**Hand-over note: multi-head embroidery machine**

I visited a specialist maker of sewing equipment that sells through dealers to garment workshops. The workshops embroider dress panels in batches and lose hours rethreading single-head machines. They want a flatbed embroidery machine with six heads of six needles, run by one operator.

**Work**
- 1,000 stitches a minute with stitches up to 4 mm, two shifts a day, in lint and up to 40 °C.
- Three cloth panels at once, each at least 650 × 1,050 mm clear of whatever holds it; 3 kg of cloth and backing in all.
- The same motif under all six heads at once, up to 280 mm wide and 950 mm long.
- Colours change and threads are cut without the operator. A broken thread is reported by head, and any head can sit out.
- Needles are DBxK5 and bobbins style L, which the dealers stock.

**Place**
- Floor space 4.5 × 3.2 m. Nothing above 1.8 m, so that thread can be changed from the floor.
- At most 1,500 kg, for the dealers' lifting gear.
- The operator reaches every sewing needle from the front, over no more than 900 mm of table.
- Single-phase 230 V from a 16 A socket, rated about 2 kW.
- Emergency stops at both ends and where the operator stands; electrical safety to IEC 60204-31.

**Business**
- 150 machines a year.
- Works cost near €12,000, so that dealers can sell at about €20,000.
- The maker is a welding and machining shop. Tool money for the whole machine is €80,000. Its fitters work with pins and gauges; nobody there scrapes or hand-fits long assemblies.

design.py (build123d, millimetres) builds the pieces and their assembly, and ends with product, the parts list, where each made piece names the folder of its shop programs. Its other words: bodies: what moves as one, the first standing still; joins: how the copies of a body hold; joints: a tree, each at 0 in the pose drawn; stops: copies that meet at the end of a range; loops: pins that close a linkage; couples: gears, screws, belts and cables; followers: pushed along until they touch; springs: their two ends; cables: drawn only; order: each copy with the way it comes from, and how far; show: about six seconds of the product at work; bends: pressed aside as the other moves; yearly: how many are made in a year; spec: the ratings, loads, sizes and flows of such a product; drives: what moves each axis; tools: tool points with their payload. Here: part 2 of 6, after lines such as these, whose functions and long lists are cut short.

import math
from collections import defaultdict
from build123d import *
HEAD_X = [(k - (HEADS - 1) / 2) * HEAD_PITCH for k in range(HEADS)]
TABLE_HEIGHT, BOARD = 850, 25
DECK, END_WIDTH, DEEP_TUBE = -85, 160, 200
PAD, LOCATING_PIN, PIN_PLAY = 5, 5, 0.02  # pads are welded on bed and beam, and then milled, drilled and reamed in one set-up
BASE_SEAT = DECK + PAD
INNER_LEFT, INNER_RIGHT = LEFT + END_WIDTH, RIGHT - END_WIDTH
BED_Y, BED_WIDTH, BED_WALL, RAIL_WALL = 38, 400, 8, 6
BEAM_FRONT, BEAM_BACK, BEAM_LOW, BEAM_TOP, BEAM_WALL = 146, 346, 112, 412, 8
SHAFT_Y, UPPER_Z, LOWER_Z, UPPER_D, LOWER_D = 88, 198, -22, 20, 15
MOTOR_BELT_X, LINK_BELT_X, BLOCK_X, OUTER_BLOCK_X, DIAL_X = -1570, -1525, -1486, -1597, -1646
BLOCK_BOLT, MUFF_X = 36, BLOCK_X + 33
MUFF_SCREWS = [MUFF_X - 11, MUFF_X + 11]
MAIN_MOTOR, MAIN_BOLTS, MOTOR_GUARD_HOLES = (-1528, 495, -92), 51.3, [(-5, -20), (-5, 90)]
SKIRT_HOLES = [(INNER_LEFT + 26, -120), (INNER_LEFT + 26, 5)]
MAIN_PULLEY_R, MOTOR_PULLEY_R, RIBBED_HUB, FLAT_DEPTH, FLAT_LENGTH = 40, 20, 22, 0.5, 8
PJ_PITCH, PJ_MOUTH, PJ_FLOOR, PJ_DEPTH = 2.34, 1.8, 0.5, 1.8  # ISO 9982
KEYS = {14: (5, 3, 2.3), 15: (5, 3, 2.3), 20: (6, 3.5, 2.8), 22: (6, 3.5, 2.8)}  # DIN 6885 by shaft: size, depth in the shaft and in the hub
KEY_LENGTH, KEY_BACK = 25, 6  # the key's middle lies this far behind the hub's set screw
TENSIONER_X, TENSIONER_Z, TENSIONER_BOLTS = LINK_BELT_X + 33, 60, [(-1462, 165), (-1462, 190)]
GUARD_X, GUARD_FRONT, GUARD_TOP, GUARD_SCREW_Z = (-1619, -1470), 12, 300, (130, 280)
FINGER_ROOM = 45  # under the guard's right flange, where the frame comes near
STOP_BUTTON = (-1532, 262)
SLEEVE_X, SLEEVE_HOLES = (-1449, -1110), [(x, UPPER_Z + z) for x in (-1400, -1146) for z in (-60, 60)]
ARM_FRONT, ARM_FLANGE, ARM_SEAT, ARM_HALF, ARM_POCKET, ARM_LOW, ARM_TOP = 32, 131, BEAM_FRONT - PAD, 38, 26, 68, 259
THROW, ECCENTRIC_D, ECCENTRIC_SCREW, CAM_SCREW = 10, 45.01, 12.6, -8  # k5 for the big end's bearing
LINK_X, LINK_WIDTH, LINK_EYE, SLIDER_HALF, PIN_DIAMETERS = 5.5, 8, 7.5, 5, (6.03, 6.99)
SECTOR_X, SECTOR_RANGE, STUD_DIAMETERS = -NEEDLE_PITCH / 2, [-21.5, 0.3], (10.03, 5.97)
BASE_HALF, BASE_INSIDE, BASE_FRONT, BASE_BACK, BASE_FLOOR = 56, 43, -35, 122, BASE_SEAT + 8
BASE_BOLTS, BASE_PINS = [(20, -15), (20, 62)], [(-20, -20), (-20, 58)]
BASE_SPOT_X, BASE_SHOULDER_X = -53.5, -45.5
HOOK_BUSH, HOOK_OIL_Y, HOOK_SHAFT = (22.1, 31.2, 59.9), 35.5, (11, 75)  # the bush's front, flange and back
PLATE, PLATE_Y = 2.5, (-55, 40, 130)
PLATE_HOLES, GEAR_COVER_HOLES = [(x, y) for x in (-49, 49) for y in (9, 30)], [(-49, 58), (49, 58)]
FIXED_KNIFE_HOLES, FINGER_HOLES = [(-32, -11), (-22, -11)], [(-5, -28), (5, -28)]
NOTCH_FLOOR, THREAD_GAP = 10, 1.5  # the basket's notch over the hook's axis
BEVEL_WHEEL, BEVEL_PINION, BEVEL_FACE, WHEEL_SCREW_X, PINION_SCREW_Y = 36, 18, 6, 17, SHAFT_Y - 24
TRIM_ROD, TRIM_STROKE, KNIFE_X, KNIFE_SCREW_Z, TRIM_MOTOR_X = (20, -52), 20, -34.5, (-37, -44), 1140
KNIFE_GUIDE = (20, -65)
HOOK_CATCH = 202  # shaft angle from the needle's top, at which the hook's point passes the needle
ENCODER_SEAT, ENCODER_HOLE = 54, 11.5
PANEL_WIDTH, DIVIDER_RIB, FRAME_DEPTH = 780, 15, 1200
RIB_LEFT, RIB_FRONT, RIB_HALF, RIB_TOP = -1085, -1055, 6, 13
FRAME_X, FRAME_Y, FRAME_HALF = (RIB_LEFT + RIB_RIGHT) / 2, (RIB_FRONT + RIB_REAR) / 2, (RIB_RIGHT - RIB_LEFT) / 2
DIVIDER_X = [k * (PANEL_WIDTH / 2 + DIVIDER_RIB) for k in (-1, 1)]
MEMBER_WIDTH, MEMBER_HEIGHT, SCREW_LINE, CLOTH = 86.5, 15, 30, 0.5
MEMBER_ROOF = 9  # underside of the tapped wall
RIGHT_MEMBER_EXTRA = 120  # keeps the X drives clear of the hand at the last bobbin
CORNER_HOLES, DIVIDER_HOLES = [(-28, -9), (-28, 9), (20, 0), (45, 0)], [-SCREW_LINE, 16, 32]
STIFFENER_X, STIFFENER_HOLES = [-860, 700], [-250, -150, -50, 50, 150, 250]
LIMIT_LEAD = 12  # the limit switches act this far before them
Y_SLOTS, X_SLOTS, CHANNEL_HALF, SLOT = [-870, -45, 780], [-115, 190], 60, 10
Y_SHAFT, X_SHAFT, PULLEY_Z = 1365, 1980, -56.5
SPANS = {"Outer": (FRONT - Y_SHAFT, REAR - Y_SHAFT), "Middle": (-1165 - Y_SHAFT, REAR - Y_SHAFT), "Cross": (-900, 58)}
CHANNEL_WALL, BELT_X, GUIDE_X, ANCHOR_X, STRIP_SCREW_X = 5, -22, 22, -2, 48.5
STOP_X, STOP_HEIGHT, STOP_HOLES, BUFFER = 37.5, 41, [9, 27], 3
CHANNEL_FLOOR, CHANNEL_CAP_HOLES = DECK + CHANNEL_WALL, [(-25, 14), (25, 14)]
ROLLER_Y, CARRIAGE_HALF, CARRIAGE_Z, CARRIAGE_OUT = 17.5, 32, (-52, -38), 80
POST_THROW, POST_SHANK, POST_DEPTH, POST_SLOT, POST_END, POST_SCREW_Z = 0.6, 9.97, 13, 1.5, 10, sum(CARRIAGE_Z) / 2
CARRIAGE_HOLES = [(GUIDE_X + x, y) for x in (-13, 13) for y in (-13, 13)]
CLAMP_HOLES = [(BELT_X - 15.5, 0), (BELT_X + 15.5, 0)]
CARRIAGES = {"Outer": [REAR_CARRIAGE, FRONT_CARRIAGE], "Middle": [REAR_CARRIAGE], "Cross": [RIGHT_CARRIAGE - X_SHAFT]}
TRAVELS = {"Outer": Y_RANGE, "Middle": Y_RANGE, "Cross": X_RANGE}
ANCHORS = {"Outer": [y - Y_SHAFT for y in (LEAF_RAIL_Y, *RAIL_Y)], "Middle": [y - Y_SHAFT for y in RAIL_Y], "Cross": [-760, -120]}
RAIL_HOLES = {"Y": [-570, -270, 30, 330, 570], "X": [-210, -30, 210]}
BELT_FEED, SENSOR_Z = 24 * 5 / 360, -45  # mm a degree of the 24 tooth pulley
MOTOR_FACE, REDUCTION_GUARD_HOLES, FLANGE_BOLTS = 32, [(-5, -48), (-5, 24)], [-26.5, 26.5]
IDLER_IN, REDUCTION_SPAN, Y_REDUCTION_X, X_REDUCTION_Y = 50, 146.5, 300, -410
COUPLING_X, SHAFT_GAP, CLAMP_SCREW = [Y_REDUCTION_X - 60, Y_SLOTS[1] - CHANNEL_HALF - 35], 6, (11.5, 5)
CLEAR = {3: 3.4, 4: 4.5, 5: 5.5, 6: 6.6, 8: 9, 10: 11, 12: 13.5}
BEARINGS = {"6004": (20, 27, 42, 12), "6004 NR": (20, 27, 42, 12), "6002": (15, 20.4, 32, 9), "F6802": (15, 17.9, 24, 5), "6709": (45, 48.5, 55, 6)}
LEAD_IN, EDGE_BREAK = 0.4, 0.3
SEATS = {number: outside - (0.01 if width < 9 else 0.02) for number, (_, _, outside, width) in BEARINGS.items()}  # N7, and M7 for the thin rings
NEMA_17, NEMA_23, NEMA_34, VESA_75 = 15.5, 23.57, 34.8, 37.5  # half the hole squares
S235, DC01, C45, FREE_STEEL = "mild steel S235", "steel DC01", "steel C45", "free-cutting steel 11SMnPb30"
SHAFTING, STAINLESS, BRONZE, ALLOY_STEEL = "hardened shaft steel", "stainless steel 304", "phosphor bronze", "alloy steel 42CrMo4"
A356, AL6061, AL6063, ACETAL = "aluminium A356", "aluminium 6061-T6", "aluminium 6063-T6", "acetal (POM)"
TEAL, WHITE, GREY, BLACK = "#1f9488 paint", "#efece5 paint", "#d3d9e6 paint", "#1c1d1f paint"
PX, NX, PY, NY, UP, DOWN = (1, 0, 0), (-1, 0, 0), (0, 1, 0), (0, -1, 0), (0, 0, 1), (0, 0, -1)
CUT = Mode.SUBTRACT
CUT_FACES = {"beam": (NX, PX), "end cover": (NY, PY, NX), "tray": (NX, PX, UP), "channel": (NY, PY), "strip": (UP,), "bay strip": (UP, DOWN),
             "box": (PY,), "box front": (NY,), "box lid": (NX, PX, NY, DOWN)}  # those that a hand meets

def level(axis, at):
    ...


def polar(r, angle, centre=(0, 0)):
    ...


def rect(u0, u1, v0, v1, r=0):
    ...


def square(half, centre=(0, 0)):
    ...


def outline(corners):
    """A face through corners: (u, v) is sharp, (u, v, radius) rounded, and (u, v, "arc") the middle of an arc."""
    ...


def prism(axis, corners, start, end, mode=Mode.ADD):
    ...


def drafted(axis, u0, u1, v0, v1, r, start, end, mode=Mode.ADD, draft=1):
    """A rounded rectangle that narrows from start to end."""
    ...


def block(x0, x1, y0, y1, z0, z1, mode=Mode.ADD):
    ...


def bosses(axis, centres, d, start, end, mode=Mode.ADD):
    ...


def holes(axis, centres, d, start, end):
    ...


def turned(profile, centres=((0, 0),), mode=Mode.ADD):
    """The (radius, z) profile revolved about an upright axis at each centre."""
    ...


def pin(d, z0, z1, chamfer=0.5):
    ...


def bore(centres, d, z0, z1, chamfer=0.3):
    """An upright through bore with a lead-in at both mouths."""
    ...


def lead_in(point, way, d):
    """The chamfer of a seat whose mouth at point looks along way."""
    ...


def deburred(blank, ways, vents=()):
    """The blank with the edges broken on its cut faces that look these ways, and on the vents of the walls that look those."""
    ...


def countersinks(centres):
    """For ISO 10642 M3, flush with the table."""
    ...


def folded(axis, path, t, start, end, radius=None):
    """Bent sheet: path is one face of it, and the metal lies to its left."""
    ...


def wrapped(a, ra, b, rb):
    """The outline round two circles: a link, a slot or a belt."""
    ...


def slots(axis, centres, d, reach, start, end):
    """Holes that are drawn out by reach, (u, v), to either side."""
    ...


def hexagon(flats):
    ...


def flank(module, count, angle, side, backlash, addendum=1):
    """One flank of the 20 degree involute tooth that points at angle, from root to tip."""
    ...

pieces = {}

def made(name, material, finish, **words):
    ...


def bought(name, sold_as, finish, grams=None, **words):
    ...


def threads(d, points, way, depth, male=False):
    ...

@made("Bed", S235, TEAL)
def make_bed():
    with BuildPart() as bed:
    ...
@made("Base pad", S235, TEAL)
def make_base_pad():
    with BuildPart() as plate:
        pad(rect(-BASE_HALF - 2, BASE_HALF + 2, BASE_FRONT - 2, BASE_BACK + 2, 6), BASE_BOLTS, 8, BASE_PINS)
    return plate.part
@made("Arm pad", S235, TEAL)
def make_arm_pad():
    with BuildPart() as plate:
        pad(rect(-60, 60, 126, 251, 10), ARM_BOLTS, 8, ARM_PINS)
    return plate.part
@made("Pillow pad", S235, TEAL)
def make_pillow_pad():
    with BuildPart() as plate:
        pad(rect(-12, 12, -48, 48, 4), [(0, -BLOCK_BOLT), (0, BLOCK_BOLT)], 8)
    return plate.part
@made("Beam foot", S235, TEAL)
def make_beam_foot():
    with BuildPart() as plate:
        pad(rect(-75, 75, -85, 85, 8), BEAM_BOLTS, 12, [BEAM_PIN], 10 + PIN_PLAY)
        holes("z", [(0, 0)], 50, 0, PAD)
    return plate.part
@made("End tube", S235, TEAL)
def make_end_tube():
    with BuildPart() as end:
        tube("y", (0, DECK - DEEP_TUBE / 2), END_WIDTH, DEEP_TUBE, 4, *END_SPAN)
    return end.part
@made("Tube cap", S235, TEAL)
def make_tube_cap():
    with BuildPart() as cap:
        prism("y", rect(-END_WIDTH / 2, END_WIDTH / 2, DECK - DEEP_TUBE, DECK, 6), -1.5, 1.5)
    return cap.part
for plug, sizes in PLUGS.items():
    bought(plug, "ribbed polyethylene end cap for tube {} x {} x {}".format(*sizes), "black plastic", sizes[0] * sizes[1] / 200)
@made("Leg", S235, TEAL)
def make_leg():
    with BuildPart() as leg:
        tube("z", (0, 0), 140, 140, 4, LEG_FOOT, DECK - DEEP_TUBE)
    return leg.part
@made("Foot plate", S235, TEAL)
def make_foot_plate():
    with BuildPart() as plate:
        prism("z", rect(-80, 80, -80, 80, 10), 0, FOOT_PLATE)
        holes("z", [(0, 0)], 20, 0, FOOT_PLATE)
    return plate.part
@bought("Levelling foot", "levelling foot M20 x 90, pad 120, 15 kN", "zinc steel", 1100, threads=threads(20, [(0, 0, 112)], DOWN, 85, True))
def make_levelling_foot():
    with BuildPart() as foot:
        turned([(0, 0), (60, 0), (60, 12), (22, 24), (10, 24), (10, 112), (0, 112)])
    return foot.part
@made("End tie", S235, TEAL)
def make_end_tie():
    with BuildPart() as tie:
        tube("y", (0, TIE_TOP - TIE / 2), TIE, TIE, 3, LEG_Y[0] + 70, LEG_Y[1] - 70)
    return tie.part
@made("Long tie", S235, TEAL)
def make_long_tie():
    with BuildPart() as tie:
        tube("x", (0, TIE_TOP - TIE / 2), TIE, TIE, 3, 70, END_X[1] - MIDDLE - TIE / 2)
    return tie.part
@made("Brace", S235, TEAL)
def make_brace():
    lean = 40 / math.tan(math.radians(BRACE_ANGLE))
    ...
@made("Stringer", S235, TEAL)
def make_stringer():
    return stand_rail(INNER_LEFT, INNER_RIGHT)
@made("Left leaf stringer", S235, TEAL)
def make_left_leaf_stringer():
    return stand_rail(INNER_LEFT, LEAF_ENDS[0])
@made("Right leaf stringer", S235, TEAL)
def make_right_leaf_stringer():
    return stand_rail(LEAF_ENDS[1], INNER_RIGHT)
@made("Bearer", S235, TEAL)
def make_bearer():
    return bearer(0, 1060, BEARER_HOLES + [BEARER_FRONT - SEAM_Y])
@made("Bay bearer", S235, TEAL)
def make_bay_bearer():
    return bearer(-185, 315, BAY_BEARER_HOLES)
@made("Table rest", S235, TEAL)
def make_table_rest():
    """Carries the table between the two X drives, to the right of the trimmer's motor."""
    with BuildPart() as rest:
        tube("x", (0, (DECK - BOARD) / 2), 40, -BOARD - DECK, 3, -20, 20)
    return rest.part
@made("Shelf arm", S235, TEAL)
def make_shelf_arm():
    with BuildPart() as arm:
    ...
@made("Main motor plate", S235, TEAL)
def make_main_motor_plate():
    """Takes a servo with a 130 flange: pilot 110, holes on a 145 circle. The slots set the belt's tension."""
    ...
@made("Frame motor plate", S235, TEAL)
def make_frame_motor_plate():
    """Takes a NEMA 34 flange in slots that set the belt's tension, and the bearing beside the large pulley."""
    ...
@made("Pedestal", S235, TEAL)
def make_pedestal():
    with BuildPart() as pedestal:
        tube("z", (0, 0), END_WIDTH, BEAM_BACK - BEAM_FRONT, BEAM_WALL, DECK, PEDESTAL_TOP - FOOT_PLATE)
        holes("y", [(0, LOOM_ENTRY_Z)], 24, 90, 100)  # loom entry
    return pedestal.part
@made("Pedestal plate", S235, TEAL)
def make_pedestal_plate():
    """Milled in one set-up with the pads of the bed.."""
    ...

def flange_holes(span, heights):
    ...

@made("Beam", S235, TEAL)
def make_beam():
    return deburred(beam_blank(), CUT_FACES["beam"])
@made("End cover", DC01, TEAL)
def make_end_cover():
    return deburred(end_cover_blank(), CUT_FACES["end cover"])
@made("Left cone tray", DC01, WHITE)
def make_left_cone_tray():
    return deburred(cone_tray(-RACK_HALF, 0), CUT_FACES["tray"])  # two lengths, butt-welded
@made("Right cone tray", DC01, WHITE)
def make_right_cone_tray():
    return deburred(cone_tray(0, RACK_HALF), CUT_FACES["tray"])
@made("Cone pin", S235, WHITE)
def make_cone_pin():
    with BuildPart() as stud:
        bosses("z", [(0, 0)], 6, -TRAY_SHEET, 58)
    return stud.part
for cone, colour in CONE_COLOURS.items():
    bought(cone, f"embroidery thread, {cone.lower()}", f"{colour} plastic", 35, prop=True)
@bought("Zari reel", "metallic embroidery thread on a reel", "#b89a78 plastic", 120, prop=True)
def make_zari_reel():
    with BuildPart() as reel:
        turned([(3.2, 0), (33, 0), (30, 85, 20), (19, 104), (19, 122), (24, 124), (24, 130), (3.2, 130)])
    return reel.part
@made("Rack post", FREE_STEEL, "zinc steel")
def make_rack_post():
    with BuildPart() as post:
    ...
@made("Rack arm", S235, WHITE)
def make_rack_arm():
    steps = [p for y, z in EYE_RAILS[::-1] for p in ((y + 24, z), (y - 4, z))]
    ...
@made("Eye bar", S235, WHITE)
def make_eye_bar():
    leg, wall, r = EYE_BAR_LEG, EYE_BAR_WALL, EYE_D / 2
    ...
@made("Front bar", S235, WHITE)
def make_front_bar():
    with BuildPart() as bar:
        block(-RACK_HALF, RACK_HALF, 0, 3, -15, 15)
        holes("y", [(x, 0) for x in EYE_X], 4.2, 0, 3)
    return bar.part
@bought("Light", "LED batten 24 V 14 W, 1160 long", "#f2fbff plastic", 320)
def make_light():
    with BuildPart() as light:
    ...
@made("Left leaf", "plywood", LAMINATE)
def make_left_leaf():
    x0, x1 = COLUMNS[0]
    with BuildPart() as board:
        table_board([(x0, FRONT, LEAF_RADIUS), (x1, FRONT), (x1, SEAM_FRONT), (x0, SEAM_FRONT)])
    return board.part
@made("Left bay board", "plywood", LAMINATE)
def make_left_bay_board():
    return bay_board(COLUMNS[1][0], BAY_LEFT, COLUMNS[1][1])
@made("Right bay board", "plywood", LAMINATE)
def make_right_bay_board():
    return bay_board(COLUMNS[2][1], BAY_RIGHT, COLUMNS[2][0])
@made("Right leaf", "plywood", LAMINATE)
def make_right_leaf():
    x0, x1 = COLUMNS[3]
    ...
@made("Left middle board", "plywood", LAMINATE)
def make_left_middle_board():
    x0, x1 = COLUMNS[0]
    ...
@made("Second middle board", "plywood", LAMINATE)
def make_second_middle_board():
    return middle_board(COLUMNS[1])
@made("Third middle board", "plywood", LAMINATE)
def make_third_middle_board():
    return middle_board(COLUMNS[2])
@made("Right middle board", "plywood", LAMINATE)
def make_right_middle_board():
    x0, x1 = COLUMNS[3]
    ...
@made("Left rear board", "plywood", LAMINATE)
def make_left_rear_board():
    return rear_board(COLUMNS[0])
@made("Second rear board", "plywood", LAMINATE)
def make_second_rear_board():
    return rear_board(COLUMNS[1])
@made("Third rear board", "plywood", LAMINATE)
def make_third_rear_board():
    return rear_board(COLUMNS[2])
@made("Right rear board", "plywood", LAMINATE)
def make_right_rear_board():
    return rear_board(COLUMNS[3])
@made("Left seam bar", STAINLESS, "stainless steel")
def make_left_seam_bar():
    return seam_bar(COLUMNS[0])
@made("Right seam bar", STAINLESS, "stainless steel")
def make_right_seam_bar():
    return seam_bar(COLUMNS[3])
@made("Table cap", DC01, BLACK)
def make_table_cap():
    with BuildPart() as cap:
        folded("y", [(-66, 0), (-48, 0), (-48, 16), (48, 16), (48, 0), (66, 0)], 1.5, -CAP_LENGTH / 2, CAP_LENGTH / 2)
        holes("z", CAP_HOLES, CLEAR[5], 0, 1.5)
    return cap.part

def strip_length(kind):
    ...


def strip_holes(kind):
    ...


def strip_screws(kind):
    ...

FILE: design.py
def cap_screws(kind):
    start, end = SPANS[kind]
    return [(x, y) for x, inset in CHANNEL_CAP_HOLES for y in (start + inset, end - inset)]


def guide_middles(kind):
    return [y + sum(TRAVELS[kind]) / 2 for y in CARRIAGES[kind]]


def buffer_places(kind):
    """Where each carriage's ends arrive, and which way they were going."""
    return [(y + end + side * CARRIAGE_HALF, side) for y in CARRIAGES[kind] for end, side in zip(TRAVELS[kind], (-1, 1))]


def sensor_places(kind):
    return [y - side * LIMIT_LEAD for y, side in buffer_places(kind)[:2]]


def channel(kind):
    start, end = SPANS[kind]
    inside, lip = CHANNEL_HALF - CHANNEL_WALL, -PLATE - CHANNEL_WALL
    half = [(CHANNEL_HALF, DECK, 1), (CHANNEL_HALF, -PLATE, 1), (42, -PLATE, 1), (42, lip, 1), (inside, lip, 2), (inside, CHANNEL_FLOOR, 2)]
    floor, walls = (DECK, CHANNEL_FLOOR), (-CHANNEL_HALF, CHANNEL_HALF)
    with BuildPart() as profile:
        prism("y", half + [(-x, z, r) for x, z, r in half[::-1]], start, end)
        holes("z", [(x, y) for x in (-STRIP_SCREW_X, STRIP_SCREW_X) for y in strip_screws(kind)], 3, lip, 0)
        holes("z", [(ANCHOR_X, y) for y in ANCHORS[kind]], CLEAR[6], *floor)
        holes("z", [(GUIDE_X, middle + y) for middle in guide_middles(kind) for y in RAIL_HOLES["X" if kind == "Cross" else "Y"]], 4, *floor)
        holes("z", [(STOP_X, y + side * dy) for y, side in buffer_places(kind) for dy in STOP_HOLES], 4, *floor)
        holes("x", [(0, PULLEY_Z)], SEATS["F6802"], *walls)
        for x, way in zip(walls, (NX, PX)):
            lead_in((x, 0, PULLEY_Z), way, SEATS["F6802"])
        holes("x", [(start + IDLER_IN, PULLEY_Z)], CLEAR[10], -CHANNEL_HALF, 0)
        if kind != "Outer":
            holes("x", [(y, SENSOR_Z) for y in sensor_places(kind)], 8, 0, CHANNEL_HALF)
        if kind != "Cross":
            holes("x", [(SHAFT_Y - Y_SHAFT, LOWER_Z), (TRIM_ROD[0] - Y_SHAFT, TRIM_ROD[1])], 19, *walls)
        holes("z", cap_screws(kind), 4, *floor)
    return profile.part


@made("Outer channel", AL6063, "aluminium")
def make_outer_channel():
    return deburred(channel("Outer"), CUT_FACES["channel"])


@made("Middle channel", AL6063, "aluminium")
def make_middle_channel():
    return deburred(channel("Middle"), CUT_FACES["channel"])


@made("Cross channel", AL6063, "aluminium")
def make_cross_channel():
    return channel("Cross")


@made("Channel cap", DC01, WHITE)
def make_channel_cap():
    with BuildPart() as cap:
        folded("x", [(0, -9), (0, CHANNEL_FLOOR), (22, CHANNEL_FLOOR)], 1.5, -52.5, 52.5)
        holes("z", CHANNEL_CAP_HOLES, CLEAR[4], CHANNEL_FLOOR, CHANNEL_FLOOR + 1.5)
    return cap.part


def slot_strip(kind):
    half = math.floor(strip_length(kind) - 0.3) / 2
    with BuildPart() as strip:
        block(SLOT / 2, CHANNEL_HALF, -half, half, -PLATE, 0)
        countersinks([(STRIP_SCREW_X, y) for y in strip_holes(kind)])
    return strip.part


@made("Outer strip", STAINLESS, "stainless steel")
def make_outer_strip():
    return deburred(slot_strip("Outer"), CUT_FACES["strip"])


@made("Middle strip", STAINLESS, "stainless steel")
def make_middle_strip():
    return deburred(slot_strip("Middle"), CUT_FACES["bay strip"])


@made("Cross strip", STAINLESS, "stainless steel")
def make_cross_strip():
    return deburred(slot_strip("Cross"), CUT_FACES["strip"])


for axis, length in (("Y", 1200), ("X", 500)):
    bought(f"{axis} rail", f"profile rail HGR15 x {length} with block HGH15CA", "steel", 1.45 * length)
    bought(f"{axis} block", f"profile rail HGR15 x {length} with block HGH15CA", "steel", 180, threads=threads(4, [(x, y, 28) for x, y in square(13)], DOWN, 5))


def make_profile_rail(axis, length):
    with BuildPart() as rail:
        prism("y", [(-7.5, 0), (7.5, 0), (7.5, 7), (5.5, 9), (7.5, 11), (7.5, 15), (-7.5, 15), (-7.5, 11), (-5.5, 9), (-7.5, 7)], -length / 2, length / 2)
        turned([(0, 0), (2.25, 0), (2.25, 9.7), (3.75, 9.7), (3.75, 15), (0, 15)], [(0, y) for y in RAIL_HOLES[axis]], CUT)
    return rail.part


def make_rail_block():
    half = [(17, 28), (17, 4.3), (7.55, 4.3), (7.55, 7), (5.55, 9), (7.55, 11), (7.55, 15.05)]
    with BuildPart() as runner:
        prism("y", half + [(-x, z) for x, z in half[::-1]], -30.7, 30.7)
        holes("z", square(13), 4, 23, 28)
    return runner.part


@made("Carriage plate", AL6061, "aluminium")
def make_carriage_plate():
    with BuildPart() as plate:
        prism("z", rect(-41.5, 41, -CARRIAGE_HALF, CARRIAGE_HALF, 4), *CARRIAGE_Z)
        holes("z", CARRIAGE_HOLES, CLEAR[4], *CARRIAGE_Z)
        holes("z", CLAMP_HOLES, 4, *CARRIAGE_Z)
        bore([(POST_THROW, -ROLLER_Y), (POST_THROW, ROLLER_Y)], 10, *CARRIAGE_Z)
        for side in (-1, 1):
            holes("y", [(POST_THROW, POST_SCREW_Z)], 6, side * CARRIAGE_HALF, side * ROLLER_Y)
        slots("z", [(BELT_X, 5 * k + 2.5) for k in range(-6, 6)], 3.2, (12.2, 0), CARRIAGE_Z[1] - 2.2, CARRIAGE_Z[1])  # for the teeth of an HTD 5M belt
    return plate.part


def roller_post_blank():
    low = CARRIAGE_Z[1] - POST_DEPTH
    with BuildPart() as post:  # m5 for the roller
        turned([(0, low), (6, low), (6, -9), (4.004, -7), (4.004, POST_END - 0.5), (3.5, POST_END), (0, POST_END)])
    return post.part


@made("Roller post", ALLOY_STEEL, "steel")
def make_roller_post():
    """Its shank is eccentric: it is turned until the roller bears on the frame, and locked.."""
    blank, seat, r = roller_post_blank(), CARRIAGE_Z[1], POST_SHANK / 2
    with BuildPart() as post:
        add(blank)
        turned([(r - 0.5, seat - POST_DEPTH), (8, seat - POST_DEPTH), (8, seat), (r, seat), (r, seat - POST_DEPTH + 0.5)], [(POST_THROW, 0)], CUT)
        block(-5, 5, -POST_SLOT / 2, POST_SLOT / 2, POST_END - POST_SLOT, POST_END, CUT)
    return post.part


@bought("Frame roller", "BEARING 608", "blackened steel")
def make_frame_roller():
    with BuildPart() as roller:
        turned(rect(4, 11, 0, 7))
    return roller.part


@made("Belt clamp", AL6061, "aluminium")
def make_belt_clamp():
    """Keeps twelve teeth of the belt in the grooves of the carriage.."""
    side = [(11.5, -30, 2), (11.5, -18, 5), (19.5, -8, 3), (19.5, 8, 3), (11.5, 18, 5), (11.5, 30, 2)]
    with BuildPart() as clamp:
        prism("z", [(BELT_X + s * x, s * y, r) for s in (1, -1) for x, y, r in side], 0, 6)
        block(BELT_X - 12.7, BELT_X + 12.7, -30, 30, 0, 1.8, CUT)
        holes("z", CLAMP_HOLES, CLEAR[4], 0, 6)
    return clamp.part


@made("End stop", AL6061, "aluminium")
def make_end_stop():
    with BuildPart() as stop:
        block(-7.5, 7.5, BUFFER, BUFFER + 30, 0, STOP_HEIGHT)
        holes("z", [(0, y) for y in STOP_HOLES], CLEAR[4], 0, STOP_HEIGHT)
    return stop.part


@bought("Buffer", "FOOT 10x3", "black rubber", material="rubber")
def make_buffer():
    with BuildPart() as buffer:
        turned([(0, -BUFFER), (4.2, -BUFFER), (5, 0), (0, 0)])
    return buffer.part


@bought("Limit sensor", "inductive limit switch M8, 2 mm on all metals, 24 V 10 mA", "chrome", 12, threads=threads(8, [(0, 0, 0)], DOWN, 18, True))
def make_limit_sensor():
    with BuildPart() as sensor:
        pin(8, -18, 14)
        prism("z", hexagon(13), 0, 4)
    return sensor.part


def pulley_radius(count):
    """Over the teeth of an HTD 5M pulley."""
    return round(count * 5 / (2 * math.pi) - 0.57, 1)


PULLEYS = {  # teeth, belt width, bore, grams
    "Belt pulley": (24, 25, 15, 95), "Large pulley": (60, 15, 15, 330), "Small pulley": (20, 15, 14, 115),
    "Lower pulley": (32, 25, LOWER_D, 160), "Upper pulley": (32, 25, UPPER_D, 390),
}
HUBS = {name: sizes[1] / 2 + (9.5 if name == "Belt pulley" else 7.5) for name, sizes in PULLEYS.items()}  # from the belt's middle to the hub's screw
for pulley, (count, width, shaft, grams) in PULLEYS.items():
    if pulley == "Belt pulley":  # clamped, so that the belts of one axis can be brought into step
        hub, tapped = "clamp hub", threads(5, [(CLAMP_SCREW[0], -0.5, HUBS[pulley])], NY, 14)
    elif pulley == "Upper pulley":
        hub, tapped = "two set screws", [t for way in (PX, PY) for t in threads(6, [(way[0] * shaft / 2, way[1] * shaft / 2, HUBS[pulley])], way, 8)]
    else:
        hub, tapped = "keyway", threads(4, [(shaft / 2 + 2, 0, HUBS[pulley])], PX, 5)
    bought(pulley, f"timing pulley HTD 5M, {count} teeth, {width} wide, bore {shaft} with {hub}", "steel" if pulley in ("Small pulley", "Upper pulley") else "aluminium", grams, threads=tapped)


def hub_keyway(shaft, start, end):
    size, _, depth = KEYS[shaft]
    block(0, shaft / 2 + depth, -size / 2, size / 2, start, end, CUT)


def clamp_hub(r, start, end, screws):
    """Slits a hub along +x, with seats for M5 screws across the slit."""
    arm, seat = CLAMP_SCREW
    block(0, r, -0.5, 0.5, start, end, CUT)
    for d, y0, y1 in ((9, seat, r), (CLEAR[5], 0, seat), (5, -r, 0)):
        holes("y", [(arm, z) for z in screws], d, y0, y1)


def make_pulley(name):
    count, width, shaft, _ = PULLEYS[name]
    r, half, keyed = pulley_radius(count), width / 2 + 1, name not in ("Belt pulley", "Upper pulley")
    end = HUBS[name] + (4.5 if keyed else 6)
    with BuildPart() as wheel:
        bosses("z", [(0, 0)], 2 * r, -half, half)
        holes("z", [polar(r - 0.6, (k + 0.5) * 360 / count) for k in range(count)], 3.1, -half, half)
        if name != "Upper pulley":  # without flanges, so that the link belt slides on
            for z in (-half - 1.5, half):
                bosses("z", [(0, 0)], 2 * r + 6, z, z + 1.5)
        bosses("z", [(0, 0)], shaft + 14 if keyed else 36, half, end)
        holes("z", [(0, 0)], shaft, -half - 1.5, end)
        if keyed:
            hub_keyway(shaft, -half - 1.5, end)
            holes("x", [(0, HUBS[name])], 4, 0, shaft + 7)
        elif name == "Belt pulley":
            block(0, 18, -18, 18, half + 1.5, half + 2.5, CUT)
            clamp_hub(18, half + 2, end, [HUBS[name]])
        else:
            for axis in "xy":
                holes(axis, [(0, HUBS[name])], 6, 0, 18)
    return wheel.part


COUPLING_SCREWS = [-19, -8, 8, 19]


@bought("Shaft coupling", "rigid steel clamp coupling 34 x 50, bore 15, 120 N m", "blackened steel", 260,
        threads=threads(5, [(CLAMP_SCREW[0], -0.5, z) for z in COUPLING_SCREWS], NY, 13))
def make_shaft_coupling():
    """Slid aside, it opens the gap through which the reduction belt is changed.."""
    with BuildPart() as coupling:
        turned(rect(7.5, 17, -25, 25))
        clamp_hub(17, -25, 25, COUPLING_SCREWS)
    return coupling.part


for size in (5, 6):
    bought(f"Key {size}", f"parallel key DIN 6885 A {size} x {size} x {KEY_LENGTH}", "steel", material=C45)


def key_outline(size, middle=0):
    reach = (KEY_LENGTH - size) / 2
    return wrapped((middle - reach, 0), size / 2, (middle + reach, 0), size / 2)


def make_key(size):
    with BuildPart() as key:
        prism("z", key_outline(size), 0, size)
    return key.part


@bought("Idler", "flanged belt idler 37 x 27 with ball bearings on an eccentric stud M10", "aluminium", 90)
def make_idler():
    r = pulley_radius(24)
    with BuildPart() as idler:
        turned([(8, -15), (r + 3, -15), (r + 3, -13.5), (r, -13.5), (r, 13.5), (r + 3, 13.5), (r + 3, 15), (8, 15)])
    return idler.part


@bought("Idler stud", pieces["Idler"]["bought"], "steel", 90, threads=threads(10, [(0, 0, -33)], DOWN, 16, True))
def make_idler_stud():
    with BuildPart() as stud:
        turned([(0, -49), (5, -49), (5, -33), (10, -33), (10, -15.1), (7.97, -15.1), (7.97, 15.1), (10, 15.1), (10, 19), (0, 19)])
    return stud.part


def belt(a, ra, b, rb, width, back=2):
    """The back of a belt round two wheels; its teeth or ribs lie in their grooves."""
    with BuildPart() as loop:
        prism("x", wrapped(a, ra + back, b, rb + back), -width / 2, width / 2)
        prism("x", wrapped(a, ra, b, rb), -width / 2, width / 2, CUT)
    return loop.part


for kind, (start, _) in SPANS.items():
    length = 120 - 2 * (start + IDLER_IN)
    bought(f"{kind} belt", f"toothed belt HTD 5M, steel cord, 25 wide, {length} long", "black rubber", 0.1 * length, material="rubber")


def make_frame_belt(kind):
    return belt((0, PULLEY_Z), pulley_radius(24), (SPANS[kind][0] + IDLER_IN, PULLEY_Z), pulley_radius(24), 25)


@bought("Reduction belt", "heavy-duty toothed belt HTD 500-5M CXP, 15 wide", "black rubber", 30, material="rubber")
def make_reduction_belt():
    return belt((0, PULLEY_Z), pulley_radius(60), (0, PULLEY_Z - REDUCTION_SPAN), pulley_radius(20), 15)


@made("Reduction guard", DC01, TEAL)
def make_reduction_guard():
    """Measured like the motor plate, under which it is screwed.."""
    side, top = -50, REDUCTION_SPAN - PULLEY_Z - BOARD - 2
    with BuildPart() as guard:
        folded("y", [(side, top), (side, -51.5), (0, -51.5)], 1.5, -56, 51)
        folded("z", [(-11, 56), (side, 56), (side, 40)], 1.5, -47, top)
        prism("x", wrapped((0, REDUCTION_SPAN), 10, (0, top), 10), side, side + 1.5, CUT)
        holes("z", REDUCTION_GUARD_HOLES, CLEAR[4], -51.5, -50)
    return guard.part


def shafting(d, start, end, axis="x", hubs=(), flats=()):
    """Ground stock, with a keyway for each hub and a flat for each set screw.."""
    with BuildPart() as shaft:
        bosses(axis, [(0, 0)], d, start, end)
        chamfer(shaft.edges().filter_by(GeomType.CIRCLE), LEAD_IN)
        for x in hubs:
            prism("z", key_outline(KEYS[d][0], x - KEY_BACK), d / 2 - KEYS[d][1], d, CUT)
        for x in flats:
            block(x - FLAT_LENGTH / 2, x + FLAT_LENGTH / 2, -d, d, d / 2 - FLAT_DEPTH, d, CUT)
    return shaft.part


Y_HUB, X_HUB = (belt_middle + HUBS["Large pulley"] for belt_middle in (Y_REDUCTION_X, X_REDUCTION_Y))


@made("Y shaft", C45, "steel")
def make_y_shaft():
    return shafting(15, COUPLING_X[0] + SHAFT_GAP / 2, Y_SLOTS[-1] + CHANNEL_HALF + 2, hubs=[Y_HUB])


@made("Y middle shaft", C45, "steel")
def make_y_middle_shaft():
    return shafting(15, COUPLING_X[1] + SHAFT_GAP / 2, COUPLING_X[0] - SHAFT_GAP / 2)


@made("Y extension shaft", C45, "steel")
def make_y_extension_shaft():
    return shafting(15, Y_SLOTS[0] - CHANNEL_HALF - 2, COUPLING_X[1] - SHAFT_GAP / 2)


@made("X shaft", C45, "steel")
def make_x_shaft():
    return shafting(15, X_REDUCTION_Y - 9, X_SLOTS[-1] + CHANNEL_HALF + 2, hubs=[X_HUB])


@bought("Flange bearing", "self-aligning flange bearing unit KFL002", "zinc steel", 70)
def make_flange_bearing():
    with BuildPart() as housing:
        for x in FLANGE_BOLTS:
            prism("z", wrapped((0, 0), 21, (x, 0), 7), 0, 7)
        bosses("z", [(0, 0)], 38, 0, 13)
        holes("z", [(0, 0)], 22.1, 0, 13)
        holes("z", [(x, 0) for x in FLANGE_BOLTS], 7, 0, 7)
    return housing.part


@bought("Flange bearing ring", pieces["Flange bearing"]["bought"], "steel", 25, threads=threads(4, [(0, 7.5, 16.5)], PY, 3.5))
def make_flange_bearing_ring():
    with BuildPart() as ring:
        turned(rect(7.5, 11, 1, 20))
        holes("y", [(0, 16.5)], 4, 0, 11)
    return ring.part


def motor_case(side, length, flange, pilot, rotor, shaft):
    """A square motor, flange on z = 0 and body below it, with the room of its rotor."""
    half, nick = side / 2, side * 0.21
    prism("z", rect(-half, half, -half, half, 4), -flange, 0)
    prism("z", [(sx * u, sy * v) for sx, sy in ((1, 1), (-1, 1), (-1, -1), (1, -1))
                for u, v in [(half, half - nick), (half - nick, half - nick), (half - nick, half)][::sx * sy]], -length, -flange)
    bosses("z", [(0, 0)], pilot, 0, 2)
    turned([(0, 2), (shaft / 2 + 0.03, 2), (shaft / 2 + 0.03, -15), (rotor / 2 + 0.3, -15), (rotor / 2 + 0.3, 25 - length), (0, 25 - length)], mode=CUT)


def motor_rotor(length, rotor, shaft, out, hub=0):
    with BuildPart() as armature:
        turned([(0, out), (shaft / 2 - 0.5, out), (shaft / 2, out - 0.5), (shaft / 2, -15.1), (rotor / 2, -15.1), (rotor / 2, 25.1 - length), (0, 25.1 - length)])
        if hub:
            size, depth, _ = KEYS[shaft]
            prism("x", [(p[1], p[0], *p[2:]) for p in key_outline(size, hub + KEY_BACK)], shaft / 2 - depth, shaft, CUT)
    return armature.part


@bought("Frame motor", "closed-loop stepper motor NEMA 34, 12 N m, 48 V 6 A, with encoder", BLACK, 3900)
def make_frame_motor():
    with BuildPart() as motor:
        motor_case(86, 170, 10, 73, 52, 14)
        holes("z", square(NEMA_34), CLEAR[6], -10, 0)
    return motor.part


@bought("Frame rotor", pieces["Frame motor"]["bought"], "steel", 1600)
def make_frame_rotor():
    return motor_rotor(170, 52, 14, 40, MOTOR_FACE - HUBS["Small pulley"])


# ---------------------------------------------------------------- border frame
# Sections run outward from the middle of the clip rib.
RIB = [(-RIB_HALF, 0), (-RIB_HALF, RIB_TOP), (RIB_HALF, RIB_TOP), (RIB_HALF, 6), (RIB_HALF - 1, 6), (RIB_HALF - 1, 3)]


def member(axis, start, end, grooved=True, extra=0):
    groove = [(MEMBER_WIDTH - 0.05, MEMBER_HEIGHT, 2), (MEMBER_WIDTH - 0.05, 0), (73.55, 0), (73.55, 11), (50.5, 11), (50.5, 0)]
    edge = [(u + extra, *rest) for u, *rest in groove] if grooved else [(45, MEMBER_HEIGHT, 4), (45, 0)]
    prism(axis, RIB + [(11, 3), (11, MEMBER_HEIGHT, 1)] + edge, start, end)
    cells = [rect(50 + u, 87 + u, 2.5, 12.5, 1) for u in range(0, extra, 40)] + [rect(76.5 + extra, 83.5 + extra, 3, 12, 1)] * grooved
    for room in [rect(14, 47 if grooved else 42, 3, MEMBER_ROOF, 0.5), rect(-3, 2, 3, 10, 1)] + cells:
        prism(axis, room, start, end, CUT)


def long_member(stiffened):
    joints = [side * (FRAME_HALF - x) for side in (-1, 1) for x, _ in CORNER_HOLES[2:]] + DIVIDER_X
    with BuildPart() as profile:
        member("x", RIB_HALF - FRAME_HALF, FRAME_HALF - RIB_HALF)
        holes("z", [(x, SCREW_LINE) for x in joints], 4, MEMBER_ROOF, MEMBER_HEIGHT)
        if stiffened:
            holes("z", [(-x - dx, SCREW_LINE + 6) for x in STIFFENER_X for dx in STIFFENER_HOLES], CLEAR[4], MEMBER_ROOF, MEMBER_HEIGHT)
    return profile.part


@made("Front member", AL6063, "aluminium")
def make_front_member():
    return long_member(True)


@made("Rear member", AL6063, "aluminium")
def make_rear_member():
    return long_member(False)


def side_member(tail, grooved, extra=0):
    half = FRAME_DEPTH / 2
    with BuildPart() as profile:
        member("y", -half - tail, half + tail, grooved, extra)
        holes("z", [(-x, side * (half + SCREW_LINE) + y) for side in (-1, 1) for x, y in CORNER_HOLES[:2]], 4, MEMBER_ROOF, MEMBER_HEIGHT)
    return profile.part


@made("Left member", AL6063, "aluminium")
def make_left_member():
    return side_member(MEMBER_WIDTH, False)


@made("Right member", AL6063, "aluminium")
def make_right_member():
    return side_member(150, True, RIGHT_MEMBER_EXTRA)


@made("Divider", AL6063, "aluminium")
def make_divider():
    half, side = FRAME_DEPTH / 2, [(u - DIVIDER_RIB, z) for u, z in RIB] + [(-4, 3), (-4, MEMBER_HEIGHT)]
    with BuildPart() as profile:
        prism("y", side + [(-u, z) for u, z in side[::-1]], RIB_HALF - half, half - RIB_HALF)
        for u in (-DIVIDER_RIB - 0.5, DIVIDER_RIB + 0.5):
            prism("y", rect(u - 2.5, u + 2.5, 3, 10, 1), -half, half, CUT)
        holes("z", [(0, end * (half - y)) for end in (-1, 1) for y in DIVIDER_HOLES[1:]], 4, 4, MEMBER_HEIGHT)
    return profile.part


@made("Corner plate", DC01, BLACK)
def make_corner_plate():
    with BuildPart() as plate:
        prism("z", rect(-42, 55, -18, 18, 4), 0, 2)
        holes("z", CORNER_HOLES, CLEAR[4], 0, 2)
    return plate.part


@made("Divider plate", DC01, BLACK)
def make_divider_plate():
    with BuildPart() as plate:
        prism("z", rect(-22, 22, -42, 42, 4), 0, 2)
        holes("z", [(0, y) for y in DIVIDER_HOLES], CLEAR[4], 0, 2)
    return plate.part


@made("Frame stiffener", S235, "zinc steel")
def make_frame_stiffener():
    with BuildPart() as bar:  # inside the front member where the rollers push
        block(-265, 265, -10, 10, MEMBER_ROOF - 5, MEMBER_ROOF)
        holes("z", [(x, 0) for x in STIFFENER_HOLES], 4, 0, MEMBER_ROOF)
    return bar.part


@made("Cloth clip", "PVC", "#8d9ccf plastic", flexible=True)
def make_cloth_clip():
    """Its legs are toed in and pinch the cloth on the rib; a finger under the lip peels it off over the 45 degree barb."""
    a, b, top, toe = -RIB_HALF - CLOTH, RIB_HALF, RIB_TOP + CLOTH, 0.35
    inside = [(a - 0.6, 4), (a + toe, 6.3), (a, top), (b, top), (b - toe, 6.3), (b - 0.8, 5.85), (b + 0.3, 4)]
    outside = [(b + 1.5, 4), (b + 1.5 - toe, 6.3), (b + 1.5, top + 1.5, 2), (a - 5.5, top + 1.5, 0.7), (a - 5.5, top, 0.7), (a - 1.5, top, 0.7), (a - 1.5 + toe, 6.3), (a - 1.9, 4.5)]
    with BuildPart() as clip:
        prism("y", inside + outside, -150, 150)
    return clip.part


for cloth, colour in {"Brown cloth": "#544a44", "Turquoise cloth": "#4fcfc8", "Navy cloth": "#41466a"}.items():
    bought(cloth, f"{cloth.lower()} panel on backing", f"{colour} paint", 250, material="fabric", prop=True)


def make_cloth():
    x, y = PANEL_WIDTH / 2 - RIB_HALF, FRAME_DEPTH / 2 - RIB_HALF
    with BuildPart() as panel:
        block(-x, x, -y, y, 0.3, RIB_TOP)
        block(-x - 2 * RIB_HALF, x + 2 * RIB_HALF, -y - 2 * RIB_HALF, y + 2 * RIB_HALF, RIB_TOP, RIB_TOP + CLOTH)
        block(CLOTH - x, x - CLOTH, CLOTH - y, y - CLOTH, 0.3 + CLOTH, RIB_TOP + CLOTH, CUT)
    return panel.part


# ---------------------------------------------------------------- main drive

@bought("Main motor", "AC servo motor 130 flange, 230 V 1.5 kW, 7.2 N m, 2000 rpm, with encoder", BLACK, 6000)
def make_main_motor():
    with BuildPart() as motor:
        motor_case(130, 190, 12, 110, 70, 22)
        holes("z", square(MAIN_BOLTS), CLEAR[8], -12, 0)
    return motor.part


@bought("Main rotor", pieces["Main motor"]["bought"], "steel", 2800)
def make_main_rotor():
    return motor_rotor(190, 70, 22, 57, MAIN_MOTOR[0] - MOTOR_BELT_X - RIBBED_HUB)

def ribbed_pulley(r, shaft, keyed=True):
    """Twelve grooves for a PJ belt, ISO 9982: pitch 2.34 and 40 degrees, with flat crests."""
    groove = [(0, -PJ_MOUTH / 2), (PJ_DEPTH, -PJ_FLOOR / 2), (PJ_DEPTH, PJ_FLOOR / 2), (0, PJ_MOUTH / 2)]  # the floor lies clear of the ribs' tips
    grooves = [(r - depth, PJ_PITCH * (k + 0.5) + dz) for k in range(-6, 6) for depth, dz in groove]
    with BuildPart() as wheel:
        turned([(0, -16), (r, -16), *grooves, (r, 16), (shaft / 2 + 7, 16), (shaft / 2 + 7, 28), (0, 28)])
        bore([(0, 0)], shaft + 0.02, -16, 28)
        holes("x", [(0, RIBBED_HUB)], 4, 0, shaft)
        if keyed:
            hub_keyway(shaft, -16, 28)
    return wheel.part


@made("Motor pulley", FREE_STEEL, "steel")
def make_motor_pulley():
    return ribbed_pulley(MOTOR_PULLEY_R, 22)


@made("Main pulley", AL6061, "aluminium")
def make_main_pulley():
    return ribbed_pulley(MAIN_PULLEY_R, LOWER_D)


@bought("Main belt", "multi-rib belt 12PJ 1016", "black rubber", 95, material="rubber")
def make_main_belt():
    return belt((SHAFT_Y, LOWER_Z), MAIN_PULLEY_R, MAIN_MOTOR[1:], MOTOR_PULLEY_R, 28, 1.7)


@bought("Link belt", "toothed belt HTD 600-5M, 25 wide", "black rubber", 60, material="rubber")
def make_link_belt():
    return belt((SHAFT_Y, LOWER_Z), pulley_radius(32), (SHAFT_Y, UPPER_Z), pulley_radius(32), 25)


TENSIONER = (SHAFT_Y - pulley_radius(32) - 2 - pulley_radius(24), TENSIONER_Z)


@made("Tensioner bracket", S235, "zinc steel")
def make_tensioner_bracket():
    """Hangs under the beam; the idler is pushed along its slot into the back of the link belt."""
    x, (y, z) = TENSIONER_X, TENSIONER
    with BuildPart() as bracket:
        folded("y", [(x + 42, BEAM_LOW), (x, BEAM_LOW), (x, z)], 5, 152, 203)
        prism("x", [(y - 20, z - 20, 8), (203, z - 20, 8), (203, z + 20), (y - 20, z + 20, 8)], x, x + 5)
        slots("x", [(y + 4, z)], CLEAR[10], (8, 0), x, x + 5)
        holes("z", TENSIONER_BOLTS, CLEAR[6], BEAM_LOW - 5, BEAM_LOW)
    return bracket.part


@made("Motor guard", DC01, TEAL)
def make_motor_guard():
    """A trough round the main belt under the table, measured like the motor plate."""
    side, floor, top, front = -66, -73.5, 60, -250
    with BuildPart() as guard:
        folded("y", [(side, top), (side, floor), (-14, floor)], 1.5, front, 110)
        folded("y", [(-20, floor), (110, floor), (110, top)], 1.5, front, -76)
        folded("z", [(-11, 115), (side, 115), (side, 100)], 1.5, floor + 4.5, top)
        block(-20, 2, front, 110, floor, floor + 1.5)
        holes("z", MOTOR_GUARD_HOLES, CLEAR[4], floor, floor + 1.5)
    return guard.part


@made("Belt skirt", DC01, TEAL)
def make_belt_skirt():
    """Shuts the gap between bed and table beside the main belt."""
    x = INNER_LEFT + 10
    with BuildPart() as skirt:
        folded("y", [(x, -BOARD - 3), (x, DECK), (x + 28, DECK)], 2, BED_Y - BED_WIDTH / 2, BEAM_FRONT + 10)
        block(x, x + 28, 25, BEAM_FRONT + 10, DECK, DECK + 6, CUT)
        holes("z", SKIRT_HOLES, CLEAR[6], DECK, DECK + 2)
    return skirt.part


DRIVE_HUBS = [MOTOR_BELT_X + RIBBED_HUB, LINK_BELT_X + HUBS["Lower pulley"]]
LOWER_FLATS = MUFF_SCREWS[1:] + [head + WHEEL_SCREW_X for head in HEAD_X]


@made("Drive shaft", C45, "steel")
def make_drive_shaft():
    """Both belts pull between the two pillows: 25 N m of bending, 75 MPa."""
    return shafting(LOWER_D, OUTER_BLOCK_X + 0.5, MUFF_X - 1, hubs=DRIVE_HUBS, flats=MUFF_SCREWS[:1])


@bought("Sleeve coupling", "rigid steel sleeve coupling 26 x 40, bore 15, 20 N m", "blackened steel", 110,
        threads=threads(5, [(x, 0, LOWER_D / 2) for x in MUFF_SCREWS], UP, 5.5))
def make_sleeve_coupling():
    """It carries only the six hooks, about 2 N m."""
    with BuildPart() as sleeve:
        bosses("x", [(0, 0)], 26, MUFF_X - 20, MUFF_X + 20)
        holes("x", [(0, 0)], LOWER_D + 0.02, MUFF_X - 20, MUFF_X + 20)
        holes("z", [(x, 0) for x in MUFF_SCREWS], 5, 0, 13)
    return sleeve.part


@made("Lower shaft", C45, "steel")
def make_lower_shaft():
    return shafting(LOWER_D, MUFF_X + 1, HEAD_X[-1] + ENCODER_SEAT + 20, flats=LOWER_FLATS)


UPPER_HUB, DIAL_SCREW_X = LINK_BELT_X + HUBS["Upper pulley"], DIAL_X + 18
UPPER_FLATS = [head + x for head in HEAD_X for x in (SECTOR_X + CAM_SCREW, LINK_X + ECCENTRIC_SCREW)]


@made("Upper shaft", C45, "steel")
def make_upper_shaft():
    return shafting(UPPER_D, DIAL_X, HEAD_X[-1] + ARM_HALF + 2, flats=UPPER_FLATS + [UPPER_HUB, DIAL_SCREW_X])


def bearing_block(height, bearing):
    _, _, outer, width = BEARINGS[bearing]
    r = outer / 2 + 5
    with BuildPart() as pillow:
        prism("z", [(-44, -height), (44, -height), (44, 12 - height), (r, 12 - height, 2.6), (r, 0), (0, r, "arc"), (-r, 0), (-r, 12 - height, 2.6), (-44, 12 - height)], -10, 10)
        holes("z", [(0, 0)], SEATS[bearing], 10 - width, 10)
        lead_in((0, 0, 10), UP, SEATS[bearing])
        holes("z", [(0, 0)], outer - 5, -10, 10)
        holes("y", [(-BLOCK_BOLT, 0), (BLOCK_BOLT, 0)], CLEAR[8], -height, 12 - height)
    return pillow.part


@made("Lower pillow", AL6061, "aluminium")
def make_lower_pillow():
    return bearing_block(LOWER_Z - BASE_SEAT, "6002")


@made("Upper pillow", AL6061, "aluminium")
def make_upper_pillow():
    return bearing_block(ARM_SEAT - SHAFT_Y, "6004")


DIAL_TICKS = [(polar(36 if k % 3 else 31, 10 * k), polar(42, 10 * k)) for k in range(36)]


@made("Degree dial", AL6061, "aluminium")
def make_degree_dial():
    with BuildPart() as dial:
        turned([(0, 0), (44, 0), (45, -1), (45, -11), (44, -12), (UPPER_D / 2 + 6, -12), (UPPER_D / 2 + 6, -24), (0, -24)])
        bore([(0, 0)], UPPER_D + 0.02, -24, 0)
        holes("x", [(0, DIAL_X - DIAL_SCREW_X)], 5, 0, UPPER_D)
        extrude([outline(wrapped(a, 0.5, b, 0.5)) for a, b in DIAL_TICKS], -0.3, mode=CUT)
    return dial.part


def hood(span, front, heights, screw_heights):
    """A box of 1.5 sheet, open behind and below, with two flanges on the beam."""
    (x0, x1), (low, top), flange = span, heights, BEAM_FRONT - 1.5
    folded("z", [(x0 - 20, flange), (x0, flange), (x0, front), (x1, front), (x1, flange), (x1 + 20, flange)], 1.5, low, top - 4)
    folded("x", [(BEAM_FRONT - 0.5, top), (front, top), (front, low)], 1.5, x0 + 3.5, x1 - 3.5)
    block(x0, x1, front + 5, BEAM_FRONT - 0.5, top - 1.5, top)
    holes("y", flange_holes(span, screw_heights), CLEAR[4], flange, BEAM_FRONT)


@made("Belt guard", DC01, WHITE)
def make_belt_guard():
    with BuildPart() as guard:
        hood(GUARD_X, GUARD_FRONT, (1, GUARD_TOP), (*GUARD_SCREW_Z, TENSIONER_Z))
        prism("x", wrapped((SHAFT_Y, UPPER_Z), 12, (BEAM_BACK, UPPER_Z), 12), GUARD_X[0] - 21, GUARD_X[1] + 21, CUT)
        block(GUARD_X[1] - 2, GUARD_X[1] + 21, BEAM_FRONT - 5, BEAM_FRONT, 0, FINGER_ROOM, CUT)
        slots("x", [(SHAFT_Y, UPPER_Z + 52)], 2, (0, 5), GUARD_X[0], GUARD_X[0] + 1.5)  # the dial's index
        holes("y", [STOP_BUTTON], 22.3, GUARD_FRONT, GUARD_FRONT + 1.5)
    return guard.part


@made("Guard back", DC01, WHITE)
def make_guard_back():
    """Shuts the belt guard below the beam."""
    with BuildPart() as back:
        prism("y", rect(GUARD_X[0] - 20, GUARD_X[1] + 20, 19, BEAM_LOW - 2, 3), BEAM_FRONT, BEAM_FRONT + 1.5)
        block(TENSIONER_X - 1, TENSIONER_X + 6, BEAM_FRONT, BEAM_FRONT + 1.5, TENSIONER_Z - 21, BEAM_LOW, CUT)
        block(GUARD_X[1], GUARD_X[1] + 21, BEAM_FRONT, BEAM_FRONT + 1.5, 0, FINGER_ROOM, CUT)
        holes("y", flange_holes(GUARD_X, [TENSIONER_Z]), CLEAR[4], BEAM_FRONT, BEAM_FRONT + 1.5)
    return back.part


@made("Shaft guard", DC01, WHITE)
def make_shaft_guard():
    path = [(BEAM_FRONT, -68), (BEAM_FRONT, -49), (SHAFT_Y - 16, -24), (SHAFT_Y - 16, 24), (BEAM_FRONT, 49), (BEAM_FRONT, 68)]
    with BuildPart() as guard:
        folded("x", [(y, UPPER_Z + z) for y, z in path], 1.5, *SLEEVE_X)
        holes("y", SLEEVE_HOLES, CLEAR[4], BEAM_FRONT - 1.5, BEAM_FRONT)
    return guard.part


@bought("Encoder", "hollow-shaft encoder 5 V, 1000 pulses with index, bore 15", "black plastic", 40)
def make_encoder():
    with BuildPart() as encoder:
        turned([(8, 0), (15, 0), (15, 19), (8, 19), (8, 17), (9, 17), (9, 2), (8, 2)])
        holes("z", [(0, -ENCODER_HOLE), (0, ENCODER_HOLE)], CLEAR[3], 0, 19)
    return encoder.part


@bought("Encoder hub", pieces["Encoder"]["bought"], "steel", 8)
def make_encoder_hub():
    with BuildPart() as hub:
        turned(rect(LOWER_D / 2 + 0.02, 8.95, 2.1, 16.9))
    return hub.part


# ---------------------------------------------------------------- hook base and trimmer

def hook_base_casting(stock=0):
    top, grow = stock - PLATE, stock * math.tan(math.radians(1))
    with BuildPart() as casting:
        drafted("z", -BASE_HALF - grow, BASE_HALF + grow, BASE_FRONT - grow, BASE_BACK + grow, 5 + grow, BASE_SEAT - stock, top)
        for y0, y1 in ((BASE_FRONT - 20, 30), (43, 111)):
            drafted("z", -BASE_INSIDE - grow, BASE_INSIDE + grow, y0 - grow, y1 + grow, 4.5 + grow, top, BASE_FLOOR, CUT)
        fillet([e for e in casting.edges().filter_by_position(Axis.Z, BASE_FLOOR - 0.1, BASE_FLOOR + 0.1) if e.center().Y > BASE_FRONT + 2], 3)
        prism("x", [(-60, top + 1), (0, top + 1), (-1.4, BASE_FLOOR, 3), (-60, BASE_FLOOR)], -60, 60, CUT)  # way for the hand that changes the bobbin
    return casting.part


@made("Hook base", A356, "aluminium")
def make_hook_base():
    """The bevel gears run in grease in its rear room."""
    casting, shaft = hook_base_casting(), [(SHAFT_Y, LOWER_Z)]
    with BuildPart() as base:
        add(casting)
        holes("x", shaft, 36, -BASE_HALF, BASE_SPOT_X)
        holes("x", shaft, SEATS["6002"], -BASE_HALF, BASE_SHOULDER_X)
        lead_in((BASE_SPOT_X, SHAFT_Y, LOWER_Z), NX, SEATS["6002"])
        holes("x", shaft, 24, -BASE_HALF, 0)
        holes("x", shaft, 16, 0, BASE_HALF)
        holes("x", shaft, 32, ENCODER_SEAT, BASE_HALF)
        holes("x", [(SHAFT_Y + y, LOWER_Z) for y in (-ENCODER_HOLE, ENCODER_HOLE)], 3, 30, BASE_HALF)
        holes("x", [TRIM_ROD], 8.1, -BASE_HALF, BASE_HALF)
        holes("x", [KNIFE_GUIDE], 4.05, -BASE_HALF, 0)
        holes("y", [(0, LOWER_Z)], 14, 20, 50)
        holes("y", [(0, LOWER_Z)], 18, 20, HOOK_BUSH[1])
        holes("z", [(0, HOOK_OIL_Y)], 4, LOWER_Z, 0)
        holes("z", BASE_BOLTS, CLEAR[8], BASE_SEAT, BASE_FLOOR)
        holes("z", BASE_PINS, LOCATING_PIN + PIN_PLAY, BASE_SEAT, BASE_FLOOR)
        holes("z", PLATE_HOLES + GEAR_COVER_HOLES, 3, -12, 0)
    return base.part


@made("Hook bush", BRONZE, "bronze")
def make_hook_bush():
    """The wick oils the shaft through its ring groove and cross hole."""
    (front, flange, back), r, oil = HOOK_BUSH, 7.015, HOOK_OIL_Y
    with BuildPart() as bush:
        turned([(0, front), (8.5, front), (8.5, flange), (r, flange), (r, oil - 1), (r - 0.5, oil - 1), (r - 0.5, oil + 1), (r, oil + 1), (r, back - 0.5), (r - 0.5, back), (0, back)])
        bore([(0, 0)], 8.05, front, back)
        holes("x", [(0, oil)], 1.5, 0, r)
    return bush.part


@made("Hook shaft", SHAFTING, "steel")
def make_hook_shaft():
    """The pinion sits on its flat; the hook is timed on the round end."""
    return shafting(8, *HOOK_SHAFT, flats=[PINION_SCREW_Y])


BEVELS = {  # teeth, teeth of the mate, hub, length from the apex, shaft
    "Bevel wheel": (BEVEL_WHEEL, BEVEL_PINION, 24, 21, LOWER_D),
    "Bevel pinion": (BEVEL_PINION, BEVEL_WHEEL, 15, 28, 8),
}


def bevel_blank(name):
    count, mate, hub, length, shaft = BEVELS[name]
    cone, reach = math.atan2(count, mate), math.hypot(count, mate) / 2
    sin, cos, virtual = math.sin(cone), math.cos(cone), count / math.cos(cone)
    tip, inner = (count / 2 + cos, sin - mate / 2), 1 - BEVEL_FACE / reach
    a, b = flank(1, virtual, -180 / virtual, 1, 0.08), flank(1, virtual, 180 / virtual, -1, 0.08)
    gap = [(p[0] - virtual / 2, *p[1:]) for p in a + [(a[-1][0] + 1, a[-1][1] - 0.2), (b[-1][0] + 1, b[-1][1] + 0.2)] + b[::-1]]
    sections = [Plane((f * count / 2, 0, -f * mate / 2), (cos, 0, sin), (-sin, 0, cos)) * outline([(f * p[0], f * p[1], *p[2:]) for p in gap]) for f in (0.55, 1.12)]
    cutter = Solid.make_loft([s.outer_wire() for s in sections], True)
    with BuildPart() as gear:
        turned([(0, inner * tip[1]), (inner * tip[0], inner * tip[1]), tip, (tip[0] - 2.6 * cos, tip[1] - 2.6 * sin), (tip[0] - 2.6 * cos, tip[1] - 4.5),
                (hub / 2, tip[1] - 4.5), (hub / 2, -length), (0, -length)])
        with PolarLocations(0, count):
            add(cutter, mode=CUT)
        holes("z", [(0, 0)], shaft - 0.4, -length, 0)
    return gear.part


def bevel_gear(name):
    blank, (_, _, hub, length, shaft) = bevel_blank(name), BEVELS[name]
    with BuildPart() as gear:
        add(blank)
        holes("z", [(0, 0)], shaft + 0.02, -length, 0)
        holes("x", [(0, 4 - length)], 4, 0, hub)
    return gear.part


@made("Bevel wheel", "case-hardening steel 16MnCr5", "steel")
def make_bevel_wheel():
    return bevel_gear("Bevel wheel")


@made("Bevel pinion", "case-hardening steel 16MnCr5", "steel")
def make_bevel_pinion():
    return bevel_gear("Bevel pinion")


@bought("Hook", "rotary hook with basket and style L bobbin case", "chrome", 32, threads=threads(4, [(4, 0, 17)], PX, 4) + threads(4, [(0, 4, 17)], PY, 4))
def make_hook():
    """Seen from the front it turns to the left, point first."""
    throat, point = extrude(level("y", -18) * outline([(-9, 0), (3, 0), (3, 1), (10, 3.5), (-9, 3.5)]), 10, dir=PY), -79
    with BuildPart() as hook:
        turned([(14.1, 0.6), (16.5, 0.6), (16.5, 10), (8, 10), (8, 22), (4, 22), (4, 11), (0, 11), (0, 8), (14.1, 8), (14.1, 6.1), (15.1, 6.1), (15.1, 4.4), (14.1, 4.4)])
        with Locations(Rot(0, 0, 2 * HOOK_CATCH - point)):
            add(throat, mode=CUT)
        holes("x", [(0, 17)], 4, 0, 8)
        holes("y", [(0, 17)], 4, 0, 8)
    return hook.part


@bought("Bobbin basket", pieces["Hook"]["bought"], "steel", 18)
def make_bobbin_basket():
    with BuildPart() as basket:
        turned([(0, -15), (11, -15), (11, -13), (14, -13), (14, 4.5), (15, 4.5), (15, 6), (14, 6), (14, 7.5), (0, 7.5)])
        block(1, 15, -2, 2, -1.5, 1.5, CUT)  # needle's way
        block(NOTCH_FLOOR, 15, -2.5, 2.5, -15, -9, CUT)  # finger's notch
    return basket.part


@made("Needle plate", STAINLESS, "stainless steel")
def make_needle_plate():
    with BuildPart() as plate:
        prism("z", [(-BASE_HALF, PLATE_Y[0] + 0.5, 7), (BASE_HALF, PLATE_Y[0] + 0.5, 7), (BASE_HALF, PLATE_Y[1]), (-BASE_HALF, PLATE_Y[1])], -PLATE, 0)
        holes("z", [(0, 0), (0, HOOK_OIL_Y)], 2, -PLATE, 0)
        countersinks(PLATE_HOLES + FIXED_KNIFE_HOLES + FINGER_HOLES)
    return plate.part


@made("Gear cover", STAINLESS, "stainless steel")
def make_gear_cover():
    with BuildPart() as plate:
        prism("z", [(-BASE_HALF, PLATE_Y[1] + 0.5), (BASE_HALF, PLATE_Y[1] + 0.5), (BASE_HALF, PLATE_Y[2] - 0.5, 7), (-BASE_HALF, PLATE_Y[2] - 0.5, 7)], -PLATE, 0)
        countersinks(GEAR_COVER_HOLES)
    return plate.part


@made("Fixed knife", "tool steel O1", "steel")
def make_fixed_knife():
    with BuildPart() as knife:
        prism("y", [(-38, -4), (-5, -4), (-5 - 1.5 / math.tan(math.radians(30)), -PLATE), (-38, -PLATE)], -16, 5)
        holes("z", FIXED_KNIFE_HOLES, CLEAR[3], -4, 0)
    return knife.part


KNIFE_SHEET, KNIFE_TOP, KNIFE_TILT = 0.8, -4.25, 1.5
KNIFE = Pos(KNIFE_X, 0, KNIFE_TOP) * Rot(0, -KNIFE_TILT, 0) * Pos(-KNIFE_X, 0, -KNIFE_TOP)
KNIFE_SCREWS = [tuple((KNIFE * Pos(KNIFE_X, 0, z)).position)[::2] for z in KNIFE_SCREW_Z]
